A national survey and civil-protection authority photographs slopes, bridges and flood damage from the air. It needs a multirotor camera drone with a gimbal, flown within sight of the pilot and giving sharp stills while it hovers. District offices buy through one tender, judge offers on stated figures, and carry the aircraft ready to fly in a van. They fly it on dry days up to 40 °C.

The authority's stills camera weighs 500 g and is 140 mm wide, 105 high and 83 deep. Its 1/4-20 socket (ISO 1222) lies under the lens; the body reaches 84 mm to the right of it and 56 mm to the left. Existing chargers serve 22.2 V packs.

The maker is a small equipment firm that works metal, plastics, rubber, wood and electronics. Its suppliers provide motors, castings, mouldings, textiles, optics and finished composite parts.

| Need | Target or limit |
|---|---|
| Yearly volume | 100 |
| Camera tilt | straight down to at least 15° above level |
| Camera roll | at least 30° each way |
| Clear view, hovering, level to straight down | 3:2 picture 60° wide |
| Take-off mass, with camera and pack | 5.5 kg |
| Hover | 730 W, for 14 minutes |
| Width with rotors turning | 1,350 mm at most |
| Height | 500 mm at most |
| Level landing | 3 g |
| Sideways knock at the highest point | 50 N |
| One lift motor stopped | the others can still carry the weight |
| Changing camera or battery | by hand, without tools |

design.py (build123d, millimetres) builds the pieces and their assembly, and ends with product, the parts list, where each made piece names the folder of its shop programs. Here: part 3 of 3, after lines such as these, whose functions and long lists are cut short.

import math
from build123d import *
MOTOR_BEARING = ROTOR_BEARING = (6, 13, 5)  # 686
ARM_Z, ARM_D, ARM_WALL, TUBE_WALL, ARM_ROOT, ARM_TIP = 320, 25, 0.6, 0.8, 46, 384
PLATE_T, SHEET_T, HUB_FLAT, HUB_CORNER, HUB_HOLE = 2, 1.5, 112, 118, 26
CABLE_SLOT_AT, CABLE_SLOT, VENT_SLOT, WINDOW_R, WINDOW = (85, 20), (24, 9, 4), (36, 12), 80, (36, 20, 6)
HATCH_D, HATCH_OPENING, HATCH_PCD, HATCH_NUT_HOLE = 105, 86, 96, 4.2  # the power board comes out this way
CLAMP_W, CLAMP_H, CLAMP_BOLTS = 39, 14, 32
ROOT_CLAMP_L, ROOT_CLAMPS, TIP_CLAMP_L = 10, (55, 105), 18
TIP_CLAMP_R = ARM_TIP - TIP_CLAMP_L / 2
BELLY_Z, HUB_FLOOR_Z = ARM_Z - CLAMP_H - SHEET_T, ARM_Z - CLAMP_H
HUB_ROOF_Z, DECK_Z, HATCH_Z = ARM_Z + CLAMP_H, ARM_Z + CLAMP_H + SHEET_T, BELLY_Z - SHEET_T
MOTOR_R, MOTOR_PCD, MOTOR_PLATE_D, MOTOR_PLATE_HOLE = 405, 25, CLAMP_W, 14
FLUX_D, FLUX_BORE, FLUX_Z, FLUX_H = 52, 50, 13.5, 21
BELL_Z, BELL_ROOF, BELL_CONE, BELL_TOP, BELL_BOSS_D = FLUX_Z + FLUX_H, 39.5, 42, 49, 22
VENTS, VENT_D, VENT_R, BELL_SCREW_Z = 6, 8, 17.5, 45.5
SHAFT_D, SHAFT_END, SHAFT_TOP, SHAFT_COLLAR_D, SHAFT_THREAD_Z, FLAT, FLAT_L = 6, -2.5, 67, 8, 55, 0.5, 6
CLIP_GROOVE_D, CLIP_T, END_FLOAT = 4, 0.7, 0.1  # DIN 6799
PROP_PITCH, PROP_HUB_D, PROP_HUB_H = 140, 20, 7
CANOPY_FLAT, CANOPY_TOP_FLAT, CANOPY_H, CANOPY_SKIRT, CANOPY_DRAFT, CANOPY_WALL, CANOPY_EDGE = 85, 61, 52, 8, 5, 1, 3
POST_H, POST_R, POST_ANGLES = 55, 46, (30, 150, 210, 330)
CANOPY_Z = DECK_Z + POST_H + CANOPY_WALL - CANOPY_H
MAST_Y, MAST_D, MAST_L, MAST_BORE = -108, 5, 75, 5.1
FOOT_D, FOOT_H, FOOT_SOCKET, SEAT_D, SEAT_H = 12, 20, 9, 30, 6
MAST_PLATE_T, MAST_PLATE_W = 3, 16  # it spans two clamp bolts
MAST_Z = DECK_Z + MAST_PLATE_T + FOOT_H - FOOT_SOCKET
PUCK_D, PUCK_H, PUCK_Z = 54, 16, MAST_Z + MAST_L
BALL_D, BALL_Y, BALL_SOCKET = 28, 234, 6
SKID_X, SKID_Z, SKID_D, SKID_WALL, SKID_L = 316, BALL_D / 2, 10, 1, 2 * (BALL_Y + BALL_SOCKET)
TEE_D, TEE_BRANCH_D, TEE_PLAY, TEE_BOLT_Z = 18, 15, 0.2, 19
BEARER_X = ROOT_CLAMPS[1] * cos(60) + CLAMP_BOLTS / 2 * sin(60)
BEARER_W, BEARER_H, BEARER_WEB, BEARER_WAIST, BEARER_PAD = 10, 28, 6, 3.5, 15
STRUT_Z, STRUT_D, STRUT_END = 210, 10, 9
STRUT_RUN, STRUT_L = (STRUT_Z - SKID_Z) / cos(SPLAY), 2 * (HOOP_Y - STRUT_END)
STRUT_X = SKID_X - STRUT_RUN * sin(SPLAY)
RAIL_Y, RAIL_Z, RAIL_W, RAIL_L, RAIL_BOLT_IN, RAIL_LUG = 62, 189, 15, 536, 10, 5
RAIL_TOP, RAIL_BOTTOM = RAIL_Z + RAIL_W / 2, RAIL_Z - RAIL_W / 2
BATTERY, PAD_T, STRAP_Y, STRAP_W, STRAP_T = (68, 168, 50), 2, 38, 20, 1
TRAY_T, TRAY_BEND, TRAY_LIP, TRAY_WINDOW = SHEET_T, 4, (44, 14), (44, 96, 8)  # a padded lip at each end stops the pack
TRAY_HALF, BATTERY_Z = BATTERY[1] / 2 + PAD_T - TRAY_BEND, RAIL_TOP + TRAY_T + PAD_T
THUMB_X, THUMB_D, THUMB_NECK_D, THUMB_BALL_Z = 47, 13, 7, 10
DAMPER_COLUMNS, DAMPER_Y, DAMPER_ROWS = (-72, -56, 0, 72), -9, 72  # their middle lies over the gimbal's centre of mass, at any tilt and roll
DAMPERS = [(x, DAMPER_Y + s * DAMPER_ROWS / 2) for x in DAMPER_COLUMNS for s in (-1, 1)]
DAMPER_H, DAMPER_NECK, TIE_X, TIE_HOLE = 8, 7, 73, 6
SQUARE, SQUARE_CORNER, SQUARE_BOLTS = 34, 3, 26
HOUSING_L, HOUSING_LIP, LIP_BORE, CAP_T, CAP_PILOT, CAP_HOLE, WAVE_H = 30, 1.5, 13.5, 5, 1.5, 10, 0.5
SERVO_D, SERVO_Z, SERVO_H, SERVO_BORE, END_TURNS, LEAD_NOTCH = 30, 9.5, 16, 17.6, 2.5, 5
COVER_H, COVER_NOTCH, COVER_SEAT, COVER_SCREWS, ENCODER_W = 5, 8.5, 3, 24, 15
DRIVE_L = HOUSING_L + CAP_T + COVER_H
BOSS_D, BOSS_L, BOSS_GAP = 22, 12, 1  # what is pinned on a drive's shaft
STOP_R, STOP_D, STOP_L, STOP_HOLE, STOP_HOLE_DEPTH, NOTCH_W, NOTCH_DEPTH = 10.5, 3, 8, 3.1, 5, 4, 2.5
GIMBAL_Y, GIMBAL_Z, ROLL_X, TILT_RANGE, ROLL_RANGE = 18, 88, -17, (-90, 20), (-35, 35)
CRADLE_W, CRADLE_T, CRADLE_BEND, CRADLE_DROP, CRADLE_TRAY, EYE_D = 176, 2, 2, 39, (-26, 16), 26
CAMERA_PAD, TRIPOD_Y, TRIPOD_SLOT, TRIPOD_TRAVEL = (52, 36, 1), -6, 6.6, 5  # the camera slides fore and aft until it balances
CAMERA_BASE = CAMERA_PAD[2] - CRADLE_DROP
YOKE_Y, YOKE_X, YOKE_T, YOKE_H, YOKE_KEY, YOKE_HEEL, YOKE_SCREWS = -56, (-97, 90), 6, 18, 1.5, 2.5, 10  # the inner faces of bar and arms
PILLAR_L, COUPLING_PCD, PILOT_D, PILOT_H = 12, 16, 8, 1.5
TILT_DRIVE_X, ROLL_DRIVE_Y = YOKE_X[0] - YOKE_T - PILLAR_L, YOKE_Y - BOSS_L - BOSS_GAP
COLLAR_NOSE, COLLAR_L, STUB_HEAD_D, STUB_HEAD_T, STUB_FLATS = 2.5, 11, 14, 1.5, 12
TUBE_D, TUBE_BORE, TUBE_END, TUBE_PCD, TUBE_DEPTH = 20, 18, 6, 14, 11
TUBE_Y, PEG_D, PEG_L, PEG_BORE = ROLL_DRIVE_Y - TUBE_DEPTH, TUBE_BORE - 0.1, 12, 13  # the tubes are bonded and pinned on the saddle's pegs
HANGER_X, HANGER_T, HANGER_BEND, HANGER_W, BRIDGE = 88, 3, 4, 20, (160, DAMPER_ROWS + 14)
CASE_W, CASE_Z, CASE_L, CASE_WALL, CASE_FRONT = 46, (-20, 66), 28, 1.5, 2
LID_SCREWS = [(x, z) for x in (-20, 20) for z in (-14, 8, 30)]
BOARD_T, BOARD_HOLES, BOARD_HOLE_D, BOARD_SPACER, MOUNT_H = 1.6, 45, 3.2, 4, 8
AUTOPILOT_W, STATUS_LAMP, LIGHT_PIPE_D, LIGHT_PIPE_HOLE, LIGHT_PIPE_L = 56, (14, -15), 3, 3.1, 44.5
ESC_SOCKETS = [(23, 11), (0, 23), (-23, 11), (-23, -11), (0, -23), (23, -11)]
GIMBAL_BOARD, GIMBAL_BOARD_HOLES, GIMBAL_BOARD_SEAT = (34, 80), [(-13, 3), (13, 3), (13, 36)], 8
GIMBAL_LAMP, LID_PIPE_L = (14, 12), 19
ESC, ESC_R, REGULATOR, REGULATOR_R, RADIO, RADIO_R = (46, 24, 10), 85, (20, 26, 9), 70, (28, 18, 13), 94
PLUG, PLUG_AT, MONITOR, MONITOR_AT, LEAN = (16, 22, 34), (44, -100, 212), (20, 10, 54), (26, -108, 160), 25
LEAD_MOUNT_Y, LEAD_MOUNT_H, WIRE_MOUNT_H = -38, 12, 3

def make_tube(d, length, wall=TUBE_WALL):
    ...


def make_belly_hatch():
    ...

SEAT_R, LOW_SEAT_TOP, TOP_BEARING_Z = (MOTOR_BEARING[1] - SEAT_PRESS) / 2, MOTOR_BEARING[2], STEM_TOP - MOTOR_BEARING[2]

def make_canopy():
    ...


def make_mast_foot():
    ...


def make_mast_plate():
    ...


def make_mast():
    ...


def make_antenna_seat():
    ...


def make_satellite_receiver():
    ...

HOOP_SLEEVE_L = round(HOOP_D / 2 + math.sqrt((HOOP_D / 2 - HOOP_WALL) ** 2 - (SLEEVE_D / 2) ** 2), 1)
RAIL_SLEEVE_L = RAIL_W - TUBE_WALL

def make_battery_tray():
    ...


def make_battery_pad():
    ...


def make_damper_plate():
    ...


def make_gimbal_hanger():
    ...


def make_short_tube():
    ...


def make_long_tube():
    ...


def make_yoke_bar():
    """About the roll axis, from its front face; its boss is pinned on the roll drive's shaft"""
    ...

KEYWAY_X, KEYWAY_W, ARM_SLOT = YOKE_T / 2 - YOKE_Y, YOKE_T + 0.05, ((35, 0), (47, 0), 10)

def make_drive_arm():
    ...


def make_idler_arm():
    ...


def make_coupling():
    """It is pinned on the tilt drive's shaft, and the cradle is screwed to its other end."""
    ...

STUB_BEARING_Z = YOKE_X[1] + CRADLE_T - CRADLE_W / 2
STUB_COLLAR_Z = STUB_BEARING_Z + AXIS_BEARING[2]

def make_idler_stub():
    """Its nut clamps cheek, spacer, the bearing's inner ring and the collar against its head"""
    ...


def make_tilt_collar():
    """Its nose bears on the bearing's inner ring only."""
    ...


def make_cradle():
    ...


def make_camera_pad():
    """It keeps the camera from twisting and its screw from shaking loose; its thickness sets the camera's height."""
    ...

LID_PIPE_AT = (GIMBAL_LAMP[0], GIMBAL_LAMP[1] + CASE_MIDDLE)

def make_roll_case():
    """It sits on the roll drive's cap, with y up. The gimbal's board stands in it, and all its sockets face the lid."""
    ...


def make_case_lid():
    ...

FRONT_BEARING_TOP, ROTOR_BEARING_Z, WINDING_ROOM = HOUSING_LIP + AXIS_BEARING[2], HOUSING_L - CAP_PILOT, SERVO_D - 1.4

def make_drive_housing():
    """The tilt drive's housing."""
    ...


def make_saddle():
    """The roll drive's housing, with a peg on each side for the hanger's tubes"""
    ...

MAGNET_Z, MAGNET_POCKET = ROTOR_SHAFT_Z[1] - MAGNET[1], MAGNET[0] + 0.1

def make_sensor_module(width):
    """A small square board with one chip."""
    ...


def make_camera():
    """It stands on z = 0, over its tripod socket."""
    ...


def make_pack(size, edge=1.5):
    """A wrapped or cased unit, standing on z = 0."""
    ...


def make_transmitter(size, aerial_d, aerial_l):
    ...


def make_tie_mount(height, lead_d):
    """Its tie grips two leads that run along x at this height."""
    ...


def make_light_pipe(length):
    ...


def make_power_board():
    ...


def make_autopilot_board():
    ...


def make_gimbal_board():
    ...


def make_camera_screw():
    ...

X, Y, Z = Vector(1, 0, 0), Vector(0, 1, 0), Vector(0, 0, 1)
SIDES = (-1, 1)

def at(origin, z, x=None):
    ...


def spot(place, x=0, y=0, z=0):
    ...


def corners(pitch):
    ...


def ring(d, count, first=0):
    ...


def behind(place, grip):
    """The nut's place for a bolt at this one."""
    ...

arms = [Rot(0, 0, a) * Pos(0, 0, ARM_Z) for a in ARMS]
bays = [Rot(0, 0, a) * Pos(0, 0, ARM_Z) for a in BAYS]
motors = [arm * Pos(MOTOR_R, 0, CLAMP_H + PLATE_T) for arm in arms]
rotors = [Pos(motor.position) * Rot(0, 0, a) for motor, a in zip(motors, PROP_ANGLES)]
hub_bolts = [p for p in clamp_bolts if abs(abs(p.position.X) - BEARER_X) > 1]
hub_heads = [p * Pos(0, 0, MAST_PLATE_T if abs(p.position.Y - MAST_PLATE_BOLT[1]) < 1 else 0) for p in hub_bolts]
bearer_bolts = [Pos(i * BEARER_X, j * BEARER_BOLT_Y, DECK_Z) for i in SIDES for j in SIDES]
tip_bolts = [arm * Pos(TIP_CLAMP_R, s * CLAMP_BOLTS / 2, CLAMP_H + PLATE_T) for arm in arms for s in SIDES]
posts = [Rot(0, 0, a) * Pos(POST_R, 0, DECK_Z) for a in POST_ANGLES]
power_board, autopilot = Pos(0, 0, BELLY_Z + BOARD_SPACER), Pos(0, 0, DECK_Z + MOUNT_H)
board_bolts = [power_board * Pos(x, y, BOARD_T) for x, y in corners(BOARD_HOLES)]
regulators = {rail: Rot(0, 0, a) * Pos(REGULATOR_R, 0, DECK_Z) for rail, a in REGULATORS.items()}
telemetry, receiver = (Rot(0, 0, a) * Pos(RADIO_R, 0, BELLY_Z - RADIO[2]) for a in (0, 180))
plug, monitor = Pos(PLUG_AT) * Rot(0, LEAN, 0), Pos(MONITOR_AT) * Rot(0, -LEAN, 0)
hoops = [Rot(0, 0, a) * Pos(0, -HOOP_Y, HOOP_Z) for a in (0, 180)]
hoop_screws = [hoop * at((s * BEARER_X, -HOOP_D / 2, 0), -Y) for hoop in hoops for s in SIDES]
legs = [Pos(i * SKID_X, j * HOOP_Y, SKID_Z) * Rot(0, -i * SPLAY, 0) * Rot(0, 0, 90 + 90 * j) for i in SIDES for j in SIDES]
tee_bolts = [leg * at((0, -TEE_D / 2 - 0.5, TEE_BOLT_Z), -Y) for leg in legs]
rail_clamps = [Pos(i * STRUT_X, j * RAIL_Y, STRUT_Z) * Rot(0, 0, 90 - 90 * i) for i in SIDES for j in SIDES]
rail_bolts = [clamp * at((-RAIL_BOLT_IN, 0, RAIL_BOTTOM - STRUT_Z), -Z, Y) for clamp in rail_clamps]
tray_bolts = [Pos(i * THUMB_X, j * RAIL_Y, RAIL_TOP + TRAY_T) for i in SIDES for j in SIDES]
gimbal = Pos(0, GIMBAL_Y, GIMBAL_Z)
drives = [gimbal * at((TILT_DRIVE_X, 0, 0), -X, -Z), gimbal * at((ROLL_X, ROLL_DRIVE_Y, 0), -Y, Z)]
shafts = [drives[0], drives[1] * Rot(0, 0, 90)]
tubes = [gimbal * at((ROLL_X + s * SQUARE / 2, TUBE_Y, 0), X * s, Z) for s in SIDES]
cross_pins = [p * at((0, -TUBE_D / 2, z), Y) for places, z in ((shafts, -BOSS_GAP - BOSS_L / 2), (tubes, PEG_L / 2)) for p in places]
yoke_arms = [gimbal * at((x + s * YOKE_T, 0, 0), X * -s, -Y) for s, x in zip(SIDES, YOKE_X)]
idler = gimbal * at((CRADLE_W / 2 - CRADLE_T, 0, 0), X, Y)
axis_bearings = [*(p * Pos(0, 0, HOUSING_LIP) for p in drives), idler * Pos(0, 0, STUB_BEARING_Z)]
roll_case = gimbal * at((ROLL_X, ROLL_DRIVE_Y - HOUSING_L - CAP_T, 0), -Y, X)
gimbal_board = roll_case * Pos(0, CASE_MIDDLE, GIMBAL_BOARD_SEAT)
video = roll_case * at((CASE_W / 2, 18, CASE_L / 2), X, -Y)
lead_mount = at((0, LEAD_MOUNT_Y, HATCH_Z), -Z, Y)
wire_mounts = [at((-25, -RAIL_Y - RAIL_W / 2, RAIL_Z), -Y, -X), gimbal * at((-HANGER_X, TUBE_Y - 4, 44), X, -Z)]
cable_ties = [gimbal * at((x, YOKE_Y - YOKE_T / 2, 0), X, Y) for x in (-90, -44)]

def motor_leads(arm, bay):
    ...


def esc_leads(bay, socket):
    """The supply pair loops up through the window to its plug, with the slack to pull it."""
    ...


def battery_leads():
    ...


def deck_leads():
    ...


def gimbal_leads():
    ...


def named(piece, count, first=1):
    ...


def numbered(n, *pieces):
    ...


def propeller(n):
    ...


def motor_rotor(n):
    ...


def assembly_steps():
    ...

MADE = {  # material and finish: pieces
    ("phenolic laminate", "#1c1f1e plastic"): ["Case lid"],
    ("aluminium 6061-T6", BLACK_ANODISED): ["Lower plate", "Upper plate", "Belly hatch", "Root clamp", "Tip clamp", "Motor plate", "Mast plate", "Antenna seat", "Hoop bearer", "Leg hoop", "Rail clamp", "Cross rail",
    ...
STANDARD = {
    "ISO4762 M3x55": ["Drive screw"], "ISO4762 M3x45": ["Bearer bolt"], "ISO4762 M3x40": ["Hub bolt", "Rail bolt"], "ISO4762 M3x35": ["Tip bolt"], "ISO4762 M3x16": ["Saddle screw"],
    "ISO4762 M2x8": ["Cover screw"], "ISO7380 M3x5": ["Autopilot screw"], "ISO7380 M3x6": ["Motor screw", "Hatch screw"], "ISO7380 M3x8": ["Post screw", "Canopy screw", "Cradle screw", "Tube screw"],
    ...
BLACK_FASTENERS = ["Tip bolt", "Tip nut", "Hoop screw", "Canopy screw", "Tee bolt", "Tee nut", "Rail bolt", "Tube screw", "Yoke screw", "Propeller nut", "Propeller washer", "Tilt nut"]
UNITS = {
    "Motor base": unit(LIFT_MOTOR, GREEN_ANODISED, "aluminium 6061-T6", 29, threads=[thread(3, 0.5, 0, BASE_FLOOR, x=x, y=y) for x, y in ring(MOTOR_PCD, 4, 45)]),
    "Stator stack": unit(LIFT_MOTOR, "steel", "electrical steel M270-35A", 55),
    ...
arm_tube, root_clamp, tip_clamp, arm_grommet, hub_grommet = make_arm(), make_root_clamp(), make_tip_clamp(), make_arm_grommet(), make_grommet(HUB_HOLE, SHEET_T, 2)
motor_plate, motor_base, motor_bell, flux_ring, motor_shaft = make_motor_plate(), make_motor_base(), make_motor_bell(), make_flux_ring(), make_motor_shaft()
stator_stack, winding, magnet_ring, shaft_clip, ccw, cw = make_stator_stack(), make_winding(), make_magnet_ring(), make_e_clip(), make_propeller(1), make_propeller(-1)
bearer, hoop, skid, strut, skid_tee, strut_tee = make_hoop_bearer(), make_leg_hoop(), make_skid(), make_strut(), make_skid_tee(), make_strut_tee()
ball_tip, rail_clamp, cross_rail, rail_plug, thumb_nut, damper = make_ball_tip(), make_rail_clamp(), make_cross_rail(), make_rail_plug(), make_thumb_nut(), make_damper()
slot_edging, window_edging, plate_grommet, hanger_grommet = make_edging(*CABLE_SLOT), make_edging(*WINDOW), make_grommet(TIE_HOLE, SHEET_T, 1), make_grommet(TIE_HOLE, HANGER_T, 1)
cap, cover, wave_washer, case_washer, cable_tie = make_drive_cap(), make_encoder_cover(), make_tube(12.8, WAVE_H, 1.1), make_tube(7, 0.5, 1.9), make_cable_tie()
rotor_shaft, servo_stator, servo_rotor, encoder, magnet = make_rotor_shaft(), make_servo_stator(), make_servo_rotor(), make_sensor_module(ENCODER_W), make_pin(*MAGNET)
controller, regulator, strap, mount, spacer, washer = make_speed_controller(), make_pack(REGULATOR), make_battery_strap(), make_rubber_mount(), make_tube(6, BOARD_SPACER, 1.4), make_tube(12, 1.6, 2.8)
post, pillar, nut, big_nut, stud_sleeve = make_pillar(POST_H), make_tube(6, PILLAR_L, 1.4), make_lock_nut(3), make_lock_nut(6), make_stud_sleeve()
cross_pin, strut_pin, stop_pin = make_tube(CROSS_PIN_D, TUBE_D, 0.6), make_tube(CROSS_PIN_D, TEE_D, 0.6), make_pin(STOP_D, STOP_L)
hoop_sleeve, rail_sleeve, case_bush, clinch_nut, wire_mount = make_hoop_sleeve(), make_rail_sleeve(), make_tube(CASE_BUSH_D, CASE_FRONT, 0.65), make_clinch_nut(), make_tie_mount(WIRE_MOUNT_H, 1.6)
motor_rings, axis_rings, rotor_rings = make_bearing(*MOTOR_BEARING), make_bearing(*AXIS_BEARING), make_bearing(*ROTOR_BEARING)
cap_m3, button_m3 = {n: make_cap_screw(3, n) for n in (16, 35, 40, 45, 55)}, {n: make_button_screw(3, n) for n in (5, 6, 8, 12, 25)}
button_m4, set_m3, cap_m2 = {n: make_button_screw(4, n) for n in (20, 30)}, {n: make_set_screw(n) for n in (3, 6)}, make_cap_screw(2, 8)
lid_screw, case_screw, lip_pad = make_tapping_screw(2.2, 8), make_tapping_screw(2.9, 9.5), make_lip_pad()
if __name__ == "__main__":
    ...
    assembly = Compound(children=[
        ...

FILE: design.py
        *[p * Pos(WINDOW_R, 0, CLAMP_H) * window_edging for p in bays],  # Window edging
        Pos(0, 0, HATCH_Z) * make_belly_hatch(),  # Belly hatch-1
        *[Pos(x, y, HUB_FLOOR_Z) * clinch_nut for x, y in ring(HATCH_PCD, 3, 90)],  # Hatch nut
        *[at((x, y, HATCH_Z), -Z) * button_m3[6] for x, y in ring(HATCH_PCD, 3, 90)],  # Hatch screw
        lead_mount * make_tie_mount(LEAD_MOUNT_H, 5.5),  # Lead mount-1
        *[p * wire_mount for p in wire_mounts],  # Wire mount
        *[p * at((ARM_ROOT, 0, 0), X, Y) * arm_tube for p in arms],  # Arm
        *[p * at((r, 0, 0), X * s) * arm_grommet for p in arms for r, s in zip((ARM_ROOT, ARM_TIP), SIDES)],  # Arm grommet
        *[p * at((r, 0, 0), X, Y * s) * root_clamp for s in SIDES for p in arms for r in ROOT_CLAMPS],  # Root clamp
        *[p * cap_m3[40] for p in hub_heads],  # Hub bolt
        *[behind(p, DECK_Z - BELLY_Z) * nut for p in hub_bolts],  # Hub nut
        *[p * at((TIP_CLAMP_R, 0, 0), X, Y * s) * tip_clamp for s in SIDES for p in arms],  # Tip clamp
        *[p * cap_m3[35] for p in tip_bolts],  # Tip bolt
        *[behind(p, 2 * CLAMP_H + PLATE_T) * nut for p in tip_bolts],  # Tip nut

        *[p * Pos(0, 0, -PLATE_T) * motor_plate for p in motors],  # Motor plate
        *[p * at((x, y, -PLATE_T), -Z) * button_m3[6] for p in motors for x, y in ring(MOTOR_PCD, 4, 45)],  # Motor screw
        *[p * motor_base for p in motors],  # Motor base
        *[p * stator_stack for p in motors],  # Stator stack
        *[p * winding for p in motors],  # Winding
        *[p * Pos(0, 0, z) * motor_rings[0] for p in motors for z in (0, TOP_BEARING_Z)],  # Motor bearing inner
        *[p * Pos(0, 0, z) * motor_rings[1] for p in motors for z in (0, TOP_BEARING_Z)],  # Motor bearing outer
        *[p * motor_shaft for p in rotors],  # Motor shaft
        *[p * Pos(0, 0, -END_FLOAT - CLIP_T) * shaft_clip for p in rotors],  # Shaft clip
        *[p * motor_bell for p in rotors],  # Motor bell
        *[p * at((SHAFT_D / 2 - FLAT + 6, 0, BELL_SCREW_Z), X) * set_m3[6] for p in rotors],  # Bell screw
        *[p * Pos(0, 0, FLUX_Z) * flux_ring for p in rotors],  # Flux ring
        *[p * magnet_ring for p in rotors],  # Magnet ring
        *[p * Pos(0, 0, BELL_TOP) * ccw for p in rotors[::2]],  # Propeller CCW
        *[p * Pos(0, 0, BELL_TOP) * cw for p in rotors[1::2]],  # Propeller CW
        *[p * Pos(0, 0, BELL_TOP + PROP_HUB_H) * washer for p in rotors],  # Propeller washer
        *[p * Pos(0, 0, BELL_TOP + PROP_HUB_H + 1.6) * big_nut for p in rotors],  # Propeller nut

        power_board * make_power_board(),  # Power board-1
        *[Pos(x, y, BELLY_Z) * spacer for x, y in corners(BOARD_HOLES)],  # Board spacer
        *[p * button_m3[12] for p in board_bolts],  # Board bolt
        *[behind(p, BOARD_T + BOARD_SPACER + SHEET_T) * nut for p in board_bolts],  # Board nut
        *[p * Pos(ESC_R, 0, -CLAMP_H) * controller for p in bays],  # Speed controller
        autopilot * make_autopilot_board(),  # Autopilot board-1
        *[Pos(x, y, DECK_Z) * mount for x, y in corners(BOARD_HOLES)],  # Rubber mount
        *[at((x, y, HUB_ROOF_Z), -Z) * nut for x, y in corners(BOARD_HOLES)],  # Mount nut
        *[autopilot * Pos(x, y, BOARD_T) * button_m3[5] for x, y in corners(BOARD_HOLES)],  # Autopilot screw
        regulators["5 V"] * regulator,  # Avionics regulator-1
        regulators["12 V"] * regulator,  # Gimbal regulator-1
        telemetry * make_transmitter(RADIO, 9, 82),  # Telemetry radio-1
        receiver * make_pack(RADIO),  # Control receiver-1
        *[p * post for p in posts],  # Canopy post
        *[behind(p, SHEET_T) * button_m3[8] for p in posts],  # Post screw
        Pos(0, 0, CANOPY_Z) * make_canopy(),  # Canopy-1
        *[p * Pos(0, 0, POST_H + CANOPY_WALL) * button_m3[8] for p in posts],  # Canopy screw
        Pos(*STATUS_LAMP, CANOPY_Z + CANOPY_H) * make_light_pipe(LIGHT_PIPE_L),  # Light pipe-1
        Pos(0, MAST_Y, DECK_Z) * make_mast_plate(),  # Mast plate-1
        Pos(0, MAST_Y, DECK_Z + MAST_PLATE_T) * make_mast_foot(),  # Mast foot-1
        at((0, MAST_Y, HUB_ROOF_Z), -Z) * button_m3[12],  # Mast screw-1
        Pos(0, MAST_Y, MAST_Z) * make_mast(),  # Mast-1
        Pos(0, MAST_Y, PUCK_Z - SEAT_H) * make_antenna_seat(),  # Antenna seat-1
        Pos(0, MAST_Y, PUCK_Z) * make_satellite_receiver(),  # Satellite receiver-1

        *[at((s * BEARER_X, 0, BELLY_Z), -X, Y) * bearer for s in SIDES],  # Hoop bearer
        *[p * cap_m3[45] for p in bearer_bolts],  # Bearer bolt
        *[behind(p, DECK_Z - BELLY_Z + BEARER_WEB) * nut for p in bearer_bolts],  # Bearer nut
        *[p * hoop for p in hoops],  # Leg hoop
        *[p * Pos(0, 0, -HOOP_SLEEVE_L) * hoop_sleeve for p in hoop_screws],  # Hoop sleeve
        *[p * button_m4[20] for p in hoop_screws],  # Hoop screw
        *[p * skid_tee for p in legs],  # Skid tee
        *[p * button_m3[25] for p in tee_bolts],  # Tee bolt
        *[behind(p, TEE_D + 1) * nut for p in tee_bolts],  # Tee nut
        *[at((s * SKID_X, -SKID_L / 2, SKID_Z), Y) * skid for s in SIDES],  # Skid
        *[at((i * SKID_X, j * BALL_Y, SKID_Z), Y * j, -Z) * ball_tip for i in SIDES for j in SIDES],  # Ball tip
        *[p * Pos(0, 0, STRUT_RUN) * strut_tee for p in legs],  # Strut tee
        *[p * at((0, -TEE_D / 2, STRUT_RUN), Y) * strut_pin for p in legs],  # Strut pin
        *[at((s * STRUT_X, -STRUT_L / 2, STRUT_Z), Y) * strut for s in SIDES],  # Strut
        *[p * Rot(90, 0, 0) * rail_clamp for p in rail_clamps],  # Rail clamp
        *[p * cap_m3[40] for p in rail_bolts],  # Rail bolt
        *[behind(p, STRUT_Z + RAIL_LUG - RAIL_BOTTOM) * nut for p in rail_bolts],  # Rail nut
        *[Pos(0, s * RAIL_Y, RAIL_Z) * cross_rail for s in SIDES],  # Cross rail
        *[Pos(i * (STRUT_X - RAIL_BOLT_IN), j * RAIL_Y, RAIL_TOP - RAIL_SLEEVE_L) * rail_sleeve for j in SIDES for i in SIDES],  # Rail sleeve
        *[Pos(i * THUMB_X, j * RAIL_Y, RAIL_BOTTOM) * stud_sleeve for j in SIDES for i in SIDES],  # Stud sleeve
        *[at((i * RAIL_L / 2, j * RAIL_Y, RAIL_Z), X * i, Y) * rail_plug for i in SIDES for j in SIDES],  # Rail plug

        Pos(0, 0, RAIL_TOP) * make_battery_tray(),  # Battery tray-1
        Pos(0, 0, BATTERY_Z - PAD_T) * make_battery_pad(),  # Battery pad-1
        *[at((0, s * BATTERY[1] / 2, RAIL_TOP + TRAY_T + TRAY_BEND), Y * s, X * -s) * lip_pad for s in SIDES],  # Lip pad
        Pos(0, 0, BATTERY_Z) * make_pack(BATTERY, 3),  # Battery-1
        *[Pos(0, s * STRAP_Y, RAIL_TOP) * strap for s in SIDES],  # Battery strap
        plug * make_pack(PLUG, 3),  # Battery plug-1
        monitor * make_pack(MONITOR),  # Cell monitor-1
        *[p * button_m4[30] for p in tray_bolts],  # Tray bolt
        *[behind(p, RAIL_W + TRAY_T + SHEET_T) * thumb_nut for p in tray_bolts],  # Thumb nut
        Pos(0, 0, RAIL_BOTTOM - SHEET_T) * make_damper_plate(),  # Damper plate-1
        *[Pos(x, y, RAIL_BOTTOM) * damper for x, y in DAMPERS],  # Damper
        *[Pos(s * TIE_X, DAMPER_Y, RAIL_BOTTOM - SHEET_T) * plate_grommet for s in SIDES],  # Plate grommet
        *[Pos(s * TIE_X, DAMPER_Y, RAIL_BOTTOM + DAMPER_H) * hanger_grommet for s in SIDES],  # Hanger grommet

        gimbal * make_gimbal_hanger(),  # Gimbal hanger-1
        tubes[0] * make_short_tube(),  # Short tube-1
        tubes[1] * make_long_tube(),  # Long tube-1
        *[gimbal * at((s * (HANGER_X + HANGER_T), TUBE_Y + y, z), X * s) * button_m3[8] for s in SIDES for y, z in ring(TUBE_PCD, 4, 45)],  # Tube screw
        drives[1] * make_saddle(),  # Saddle-1
        roll_case * make_roll_case(),  # Roll case-1

        *[roll_case * Pos(x, y) * case_bush for x, y in corners(SQUARE_BOLTS)],  # Case bush
        *[roll_case * Pos(x, y, CASE_FRONT) * case_washer for x, y in corners(SQUARE_BOLTS)],  # Case washer
        *[roll_case * Pos(x, y, CASE_FRONT + 0.5) * cap_m3[16] for x, y in corners(SQUARE_BOLTS)],  # Saddle screw
        gimbal_board * make_gimbal_board(),  # Gimbal board-1
        *[gimbal_board * Pos(x, y, BOARD_T) * case_screw for x, y in GIMBAL_BOARD_HOLES],  # Case screw
        roll_case * Pos(0, 0, CASE_L) * make_case_lid(),  # Case lid-1
        roll_case * Pos(*LID_PIPE_AT, CASE_L + PLATE_T) * make_light_pipe(LID_PIPE_L),  # Lid light pipe-1
        *[roll_case * Pos(x, y, CASE_L + PLATE_T) * lid_screw for x, y in LID_SCREWS],  # Lid screw
        video * make_transmitter((26, 20, 7), 5, 34),  # Video transmitter-1

        gimbal * at((ROLL_X, YOKE_Y, 0), -Y, X) * make_yoke_bar(),  # Yoke bar-1
        *[p * cable_tie for p in cable_ties],  # Cable tie
        yoke_arms[0] * make_drive_arm(),  # Drive arm-1
        yoke_arms[1] * make_idler_arm(),  # Idler arm-1
        *[p * at((KEYWAY_X, s * YOKE_SCREWS / 2, 0), -Z) * button_m3[12] for p in yoke_arms for s in SIDES],  # Yoke screw
        drives[0] * make_drive_housing(),  # Drive housing-1
        *[drives[0] * Pos(x, y, HOUSING_L + CAP_T) * cap_m3[55] for x, y in corners(SQUARE_BOLTS)],  # Drive screw
        *[drives[0] * Pos(x, y, -PILLAR_L) * pillar for x, y in corners(SQUARE_BOLTS)],  # Drive pillar
        gimbal * at((TILT_DRIVE_X + BOSS_GAP, 0, 0), X, Z) * make_coupling(),  # Coupling-1
        gimbal * make_cradle(),  # Cradle-1
        *[gimbal * at((CRADLE_T - CRADLE_W / 2, y, z), X) * button_m3[8] for y, z in ring(COUPLING_PCD, 4, 45)],  # Cradle screw
        idler * make_idler_stub(),  # Idler stub-1
        idler * Pos(0, 0, CRADLE_T) * make_tube(10.5, STUB_BEARING_Z - CRADLE_T, 1.2),  # Idler spacer-1
        idler * Pos(0, 0, STUB_COLLAR_Z) * make_tilt_collar(),  # Tilt collar-1
        idler * Pos(0, 0, STUB_COLLAR_Z + COLLAR_L) * big_nut,  # Tilt nut-1
        gimbal * Pos(0, TRIPOD_Y, -CRADLE_DROP) * make_camera_pad(),  # Camera pad-1
        gimbal * at((CRADLE_T - CRADLE_W / 2, TRIPOD_Y, -24), X, Y) * make_sensor_module(14),  # Camera sensor-1
        gimbal * Pos(0, TRIPOD_Y, CAMERA_BASE) * make_camera(),  # Camera-1
        gimbal * at((0, TRIPOD_Y, -CRADLE_DROP - CRADLE_T), -Z) * make_camera_screw(),  # Camera screw-1

        *[p * axis_rings[0] for p in axis_bearings],  # Axis bearing inner
        *[p * axis_rings[1] for p in axis_bearings],  # Axis bearing outer
        *[p * Pos(-STOP_R, 0, STOP_HOLE_DEPTH - STOP_L) * stop_pin for p in drives],  # Stop pin
        *[p * servo_stator for p in drives],  # Servo stator
        *[p * at((0, SERVO_D / 2 + 2.98, SERVO_Z + SERVO_H / 2), Y) * set_m3[3] for p in shafts],  # Stator screw
        *[p * rotor_shaft for p in shafts],  # Rotor shaft
        *[p * cross_pin for p in cross_pins],  # Cross pin
        *[p * Pos(0, 0, SERVO_Z) * servo_rotor for p in drives],  # Servo rotor
        *[p * Pos(0, 0, ROTOR_BEARING_Z) * rotor_rings[0] for p in drives],  # Rotor bearing inner
        *[p * Pos(0, 0, ROTOR_BEARING_Z) * rotor_rings[1] for p in drives],  # Rotor bearing outer
        *[p * Pos(0, 0, ROTOR_BEARING_Z + ROTOR_BEARING[2]) * wave_washer for p in drives],  # Wave washer
        *[p * at((0, 0, HOUSING_L + CAP_T), -Z, X) * cap for p in drives],  # Drive cap
        *[p * Pos(0, 0, MAGNET_Z) * magnet for p in drives],  # Encoder magnet
        *[p * at((0, 0, DRIVE_L - 1.5), -Z, X) * encoder for p in drives],  # Encoder
        *[p * Pos(0, 0, HOUSING_L + CAP_T) * cover for p in drives],  # Encoder cover
        *[p * Pos(0, s * COVER_SCREWS / 2, HOUSING_L + CAP_T + COVER_SEAT) * cap_m2 for p in drives for s in SIDES],  # Cover screw
    ])

    six, both = range(1, 7), (1, 2)
    turning = ("Rotor shaft", "Servo rotor", "Axis bearing inner", "Rotor bearing inner", "Encoder magnet", "Cross pin")
    product = {
        "name": "Six-rotor camera drone with gimbal",
        "yearly": 100,
        "pieces": {
            **{piece: {"folder": piece.lower().replace(" ", "_"), "material": material, "finish": finish} for (material, finish), pieces in MADE.items() for piece in pieces},
            **{piece: {"bought": size, **({"finish": "blackened steel"} if piece in BLACK_FASTENERS else {})} for size, pieces in STANDARD.items() for piece in pieces},
            **UNITS,
        },
        "bodies": {
            "frame": ["Lower plate-1"],
            **{f"rotor {n}": [propeller(n), *motor_rotor(n), *numbered(n, "Propeller washer", "Propeller nut")] for n in six},
            "roll": [*numbered(1, "Yoke bar", "Drive arm", "Idler arm", "Drive housing", "Axis bearing outer", "Stop pin", "Servo stator", "Stator screw", "Rotor bearing outer", "Wave washer", "Drive cap",
                               "Encoder", "Encoder cover"), *numbered(2, *turning), "Axis bearing outer-3",
                     *named("Yoke screw", 4), *named("Drive screw", 4), *named("Drive pillar", 4), *named("Cover screw", 2), *named("Cable tie", 2)],
            "tilt": [*numbered(1, "Cradle", "Coupling", "Idler stub", "Idler spacer", "Tilt collar", "Tilt nut", "Camera", "Camera pad", "Camera screw", "Camera sensor", *turning),
                     "Axis bearing inner-3", *named("Cradle screw", 4)],
        },
        "joins": [
            *[[f"Root clamp-{2 * n}", f"Arm-{n}", "clamp"] for n in six],
            *[[f"Arm grommet-{2 * n - k}", f"Arm-{n}", "press"] for n in six for k in (0, 1)],
            *[[copy, "Lower plate-1", "press"] for copy in named("Hatch nut", 3)],
            *[[copy, "Lower plate-1", "glue"] for copy in (*named("Speed controller", 6), "Telemetry radio-1", "Control receiver-1")],
            *[[*numbered(1, a, b), "glue"] for a, b in (("Avionics regulator", "Upper plate"), ("Gimbal regulator", "Upper plate"), ("Mast", "Mast foot"), ("Antenna seat", "Mast"),
                                                        ("Satellite receiver", "Antenna seat"), ("Battery pad", "Battery tray"), ("Short tube", "Saddle"), ("Long tube", "Saddle"),
                                                        ("Video transmitter", "Roll case"), ("Camera sensor", "Cradle"), ("Camera pad", "Cradle"), ("Light pipe", "Canopy"),
                                                        ("Lid light pipe", "Case lid"), ("Lead mount", "Belly hatch"), ("Wire mount", "Cross rail"))],
            ["Wire mount-2", "Gimbal hanger-1", "glue"], *[[copy, "Battery tray-1", "glue"] for copy in named("Lip pad", 2)],
            *[[*numbered(n, "Strut pin", "Strut tee"), "press"] for n in range(1, 5)],
            *[[f"{a}-{2 * n - k}", f"{b}-{n}", how] for n in both for k in (0, 1)
              for a, b, how in (("Skid tee", "Skid", "glue"), ("Ball tip", "Skid", "glue"), ("Strut tee", "Strut", "glue"), ("Rail clamp", "Strut", "clamp"), ("Stud sleeve", "Cross rail", "glue"))],
            *[[f"{a}-{n + k}", f"{b}-{n}", how] for n in both for k in (0, 2) for a, b, how in (("Strut tee", "Leg hoop", "glue"), ("Strut pin", "Leg hoop", "press"), ("Rail plug", "Cross rail", "press"))],  # the plugs grip by ribs
            *[[f"Battery strap-{n}", copy, "tie"] for n in both for copy in ("Battery-1", "Battery tray-1")],  # closed by hook and loop
            *[[copy, "Yoke bar-1", "tie"] for copy in named("Cable tie", 2)],
            *[[a, b, "press"] for a, b in zip(named("Axis bearing outer", 3), numbered(1, "Drive housing", "Saddle", "Idler arm"))],
            *[[a, b, "press"] for a, b in zip(named("Cross pin", 4), numbered(1, "Coupling", "Yoke bar", "Saddle", "Saddle"))],  # spring pins, drawn closed to their holes
            *[[a, b, "glue"] for a, b in zip(named("Rotor shaft", 2), numbered(1, "Coupling", "Yoke bar"))],  # retaining compound takes up the play beside the pin
            *[[a, b, "glue"] for a, b in zip(named("Stop pin", 2), numbered(1, "Drive housing", "Saddle"))],
            *[[a, b, "glue"] for a, b in zip(named("Servo stator", 2), numbered(1, "Drive housing", "Saddle"))],
            *[[*numbered(n, a, b), "glue"] for n in both for a, b in (("Servo rotor", "Rotor shaft"), ("Encoder magnet", "Rotor shaft"), ("Encoder", "Encoder cover"))],
        ],
        "joints": [
            *[{"name": f"rotor {n}", "type": "hinge", "on": "frame", "moves": f"rotor {n}", "at": motors[n - 1].position, "axis": [0, 0, 1]} for n in six],
            # The lens stays above the feet at any tilt. Both axes turn freely without power, and the stop pins meet 3 degrees past each end.
            {"name": "roll", "type": "hinge", "on": "frame", "moves": "roll", "at": spot(drives[1], z=SERVO_Z), "axis": [0, 1, 0], "range": ROLL_RANGE},
            {"name": "tilt", "type": "hinge", "on": "roll", "moves": "tilt", "at": gimbal.position, "axis": [1, 0, 0], "range": TILT_RANGE},
        ],
        "drives": [
            # A rotor hovers on 0.23 N m at 4,300 rpm and lifts 20 N at 6,000. The gimbal's motors drive directly, and keep their peak torque up to their speed on 12 V.
            *[{"joint": f"rotor {n}", "by": numbered(n, "Stator stack", "Magnet ring"), "rated": 0.25, "peak": 0.45, "speed": 36000, "brake": False} for n in six],
            *[{"joint": axis, "by": numbered(n, "Servo stator", "Servo rotor"), "rated": 0.15, "peak": 0.27, "speed": 600, "brake": False} for n, axis in zip(both, ("tilt", "roll"))],
        ],
        "tools": [{"on": "Cradle-1", "at": spot(gimbal, 0, TRIPOD_Y, 0), "payload_kg": 0.5}],
        "balances": True,
        # Rails
        #   22.2 V, 33 A hovering and 98 A for seconds: battery, anti-spark plug (the only isolator), 10 AWG pair, power board with its shunts and a fuse for each branch.
        #     A common fuse or cut-off would drop the aircraft, so there is none: the autopilot reads the pack's voltage and lands, and the cell monitor sounds.
        #   5 V, 0.4 A: 2 A fuse, avionics regulator, to the autopilot board and through it to satellite receiver, control receiver and telemetry radio.
        #   12 V, 2.6 A at most: 2 A fuse, gimbal regulator, down the left strap to the gimbal board and through it to the video transmitter.
        # Loads and sensors
        #   Each lift motor, 16 A at peak torque: three 18 AWG leads through its arm from a 35 A controller, which has a 16 AWG pair and a 25 A fuse on the power board
        #   and a signal lead from the autopilot, and cuts out when that signal stops.
        #   Tilt and roll motors, 1.8 A at peak torque (1.15 A from the rail): a DRV8313 each on the gimbal board, whose shunt and comparator chop at that current,
        #   by a six-core lead that also serves the joint's encoder.
        #   Camera sensor: four cores to the gimbal board. Shutter: two cores from that board's transistor to the camera's remote socket, fired over the autopilot's serial line.
        #   Pack voltage and current: four cores from power board to autopilot. Cell monitor: the balance lead.
        # Sockets of one size on a board have one pin-out, so no lead fits where it would meet the wrong rail.
        # The low-voltage landing lies in firmware, which is no part of this design
        "cables": [*(lead for arm, bay in zip(arms, bays) for lead in motor_leads(arm, bay)), *(lead for bay, socket in zip(bays, ESC_SOCKETS) for lead in esc_leads(bay, socket)),
                   *battery_leads(), *deck_leads(), *gimbal_leads()],
        "order": assembly_steps(),
        "show": [{"move": {**{f"rotor {n}": (1080 if n % 2 else -1080) * k for n in six}, "tilt": tilt, "roll": roll}, "seconds": 1.2, "steady": True}
                 for k, (tilt, roll) in enumerate(((-90, 0), (20, 0), (0, 25), (-30, -25), (0, 0)), 1)],
        "spec": {"grams": 5500,
                 "size": [None, None, PUCK_Z + PUCK_H], "volts": 22.2, "watts": 730, "run_hours": 0.24, "mates": [["Camera screw-1", "1/4-20"]],
                 "loads": [{"on": propeller(1), "newtons": 20, "way": [0, 0, 1], "at": spot(motors[0], z=BELL_TOP)},  # full thrust
                           {"on": "Ball tip-1", "newtons": 46, "way": [0, 0, 1]},  # a landing at 3 g
                           {"on": "Battery tray-1", "newtons": 42, "way": [0, 0, -1]},
                           {"on": "Satellite receiver-1", "newtons": 50, "way": [1, 0, 0], "at": [0, MAST_Y, PUCK_Z + PUCK_H / 2]}]},  # a knock
    }
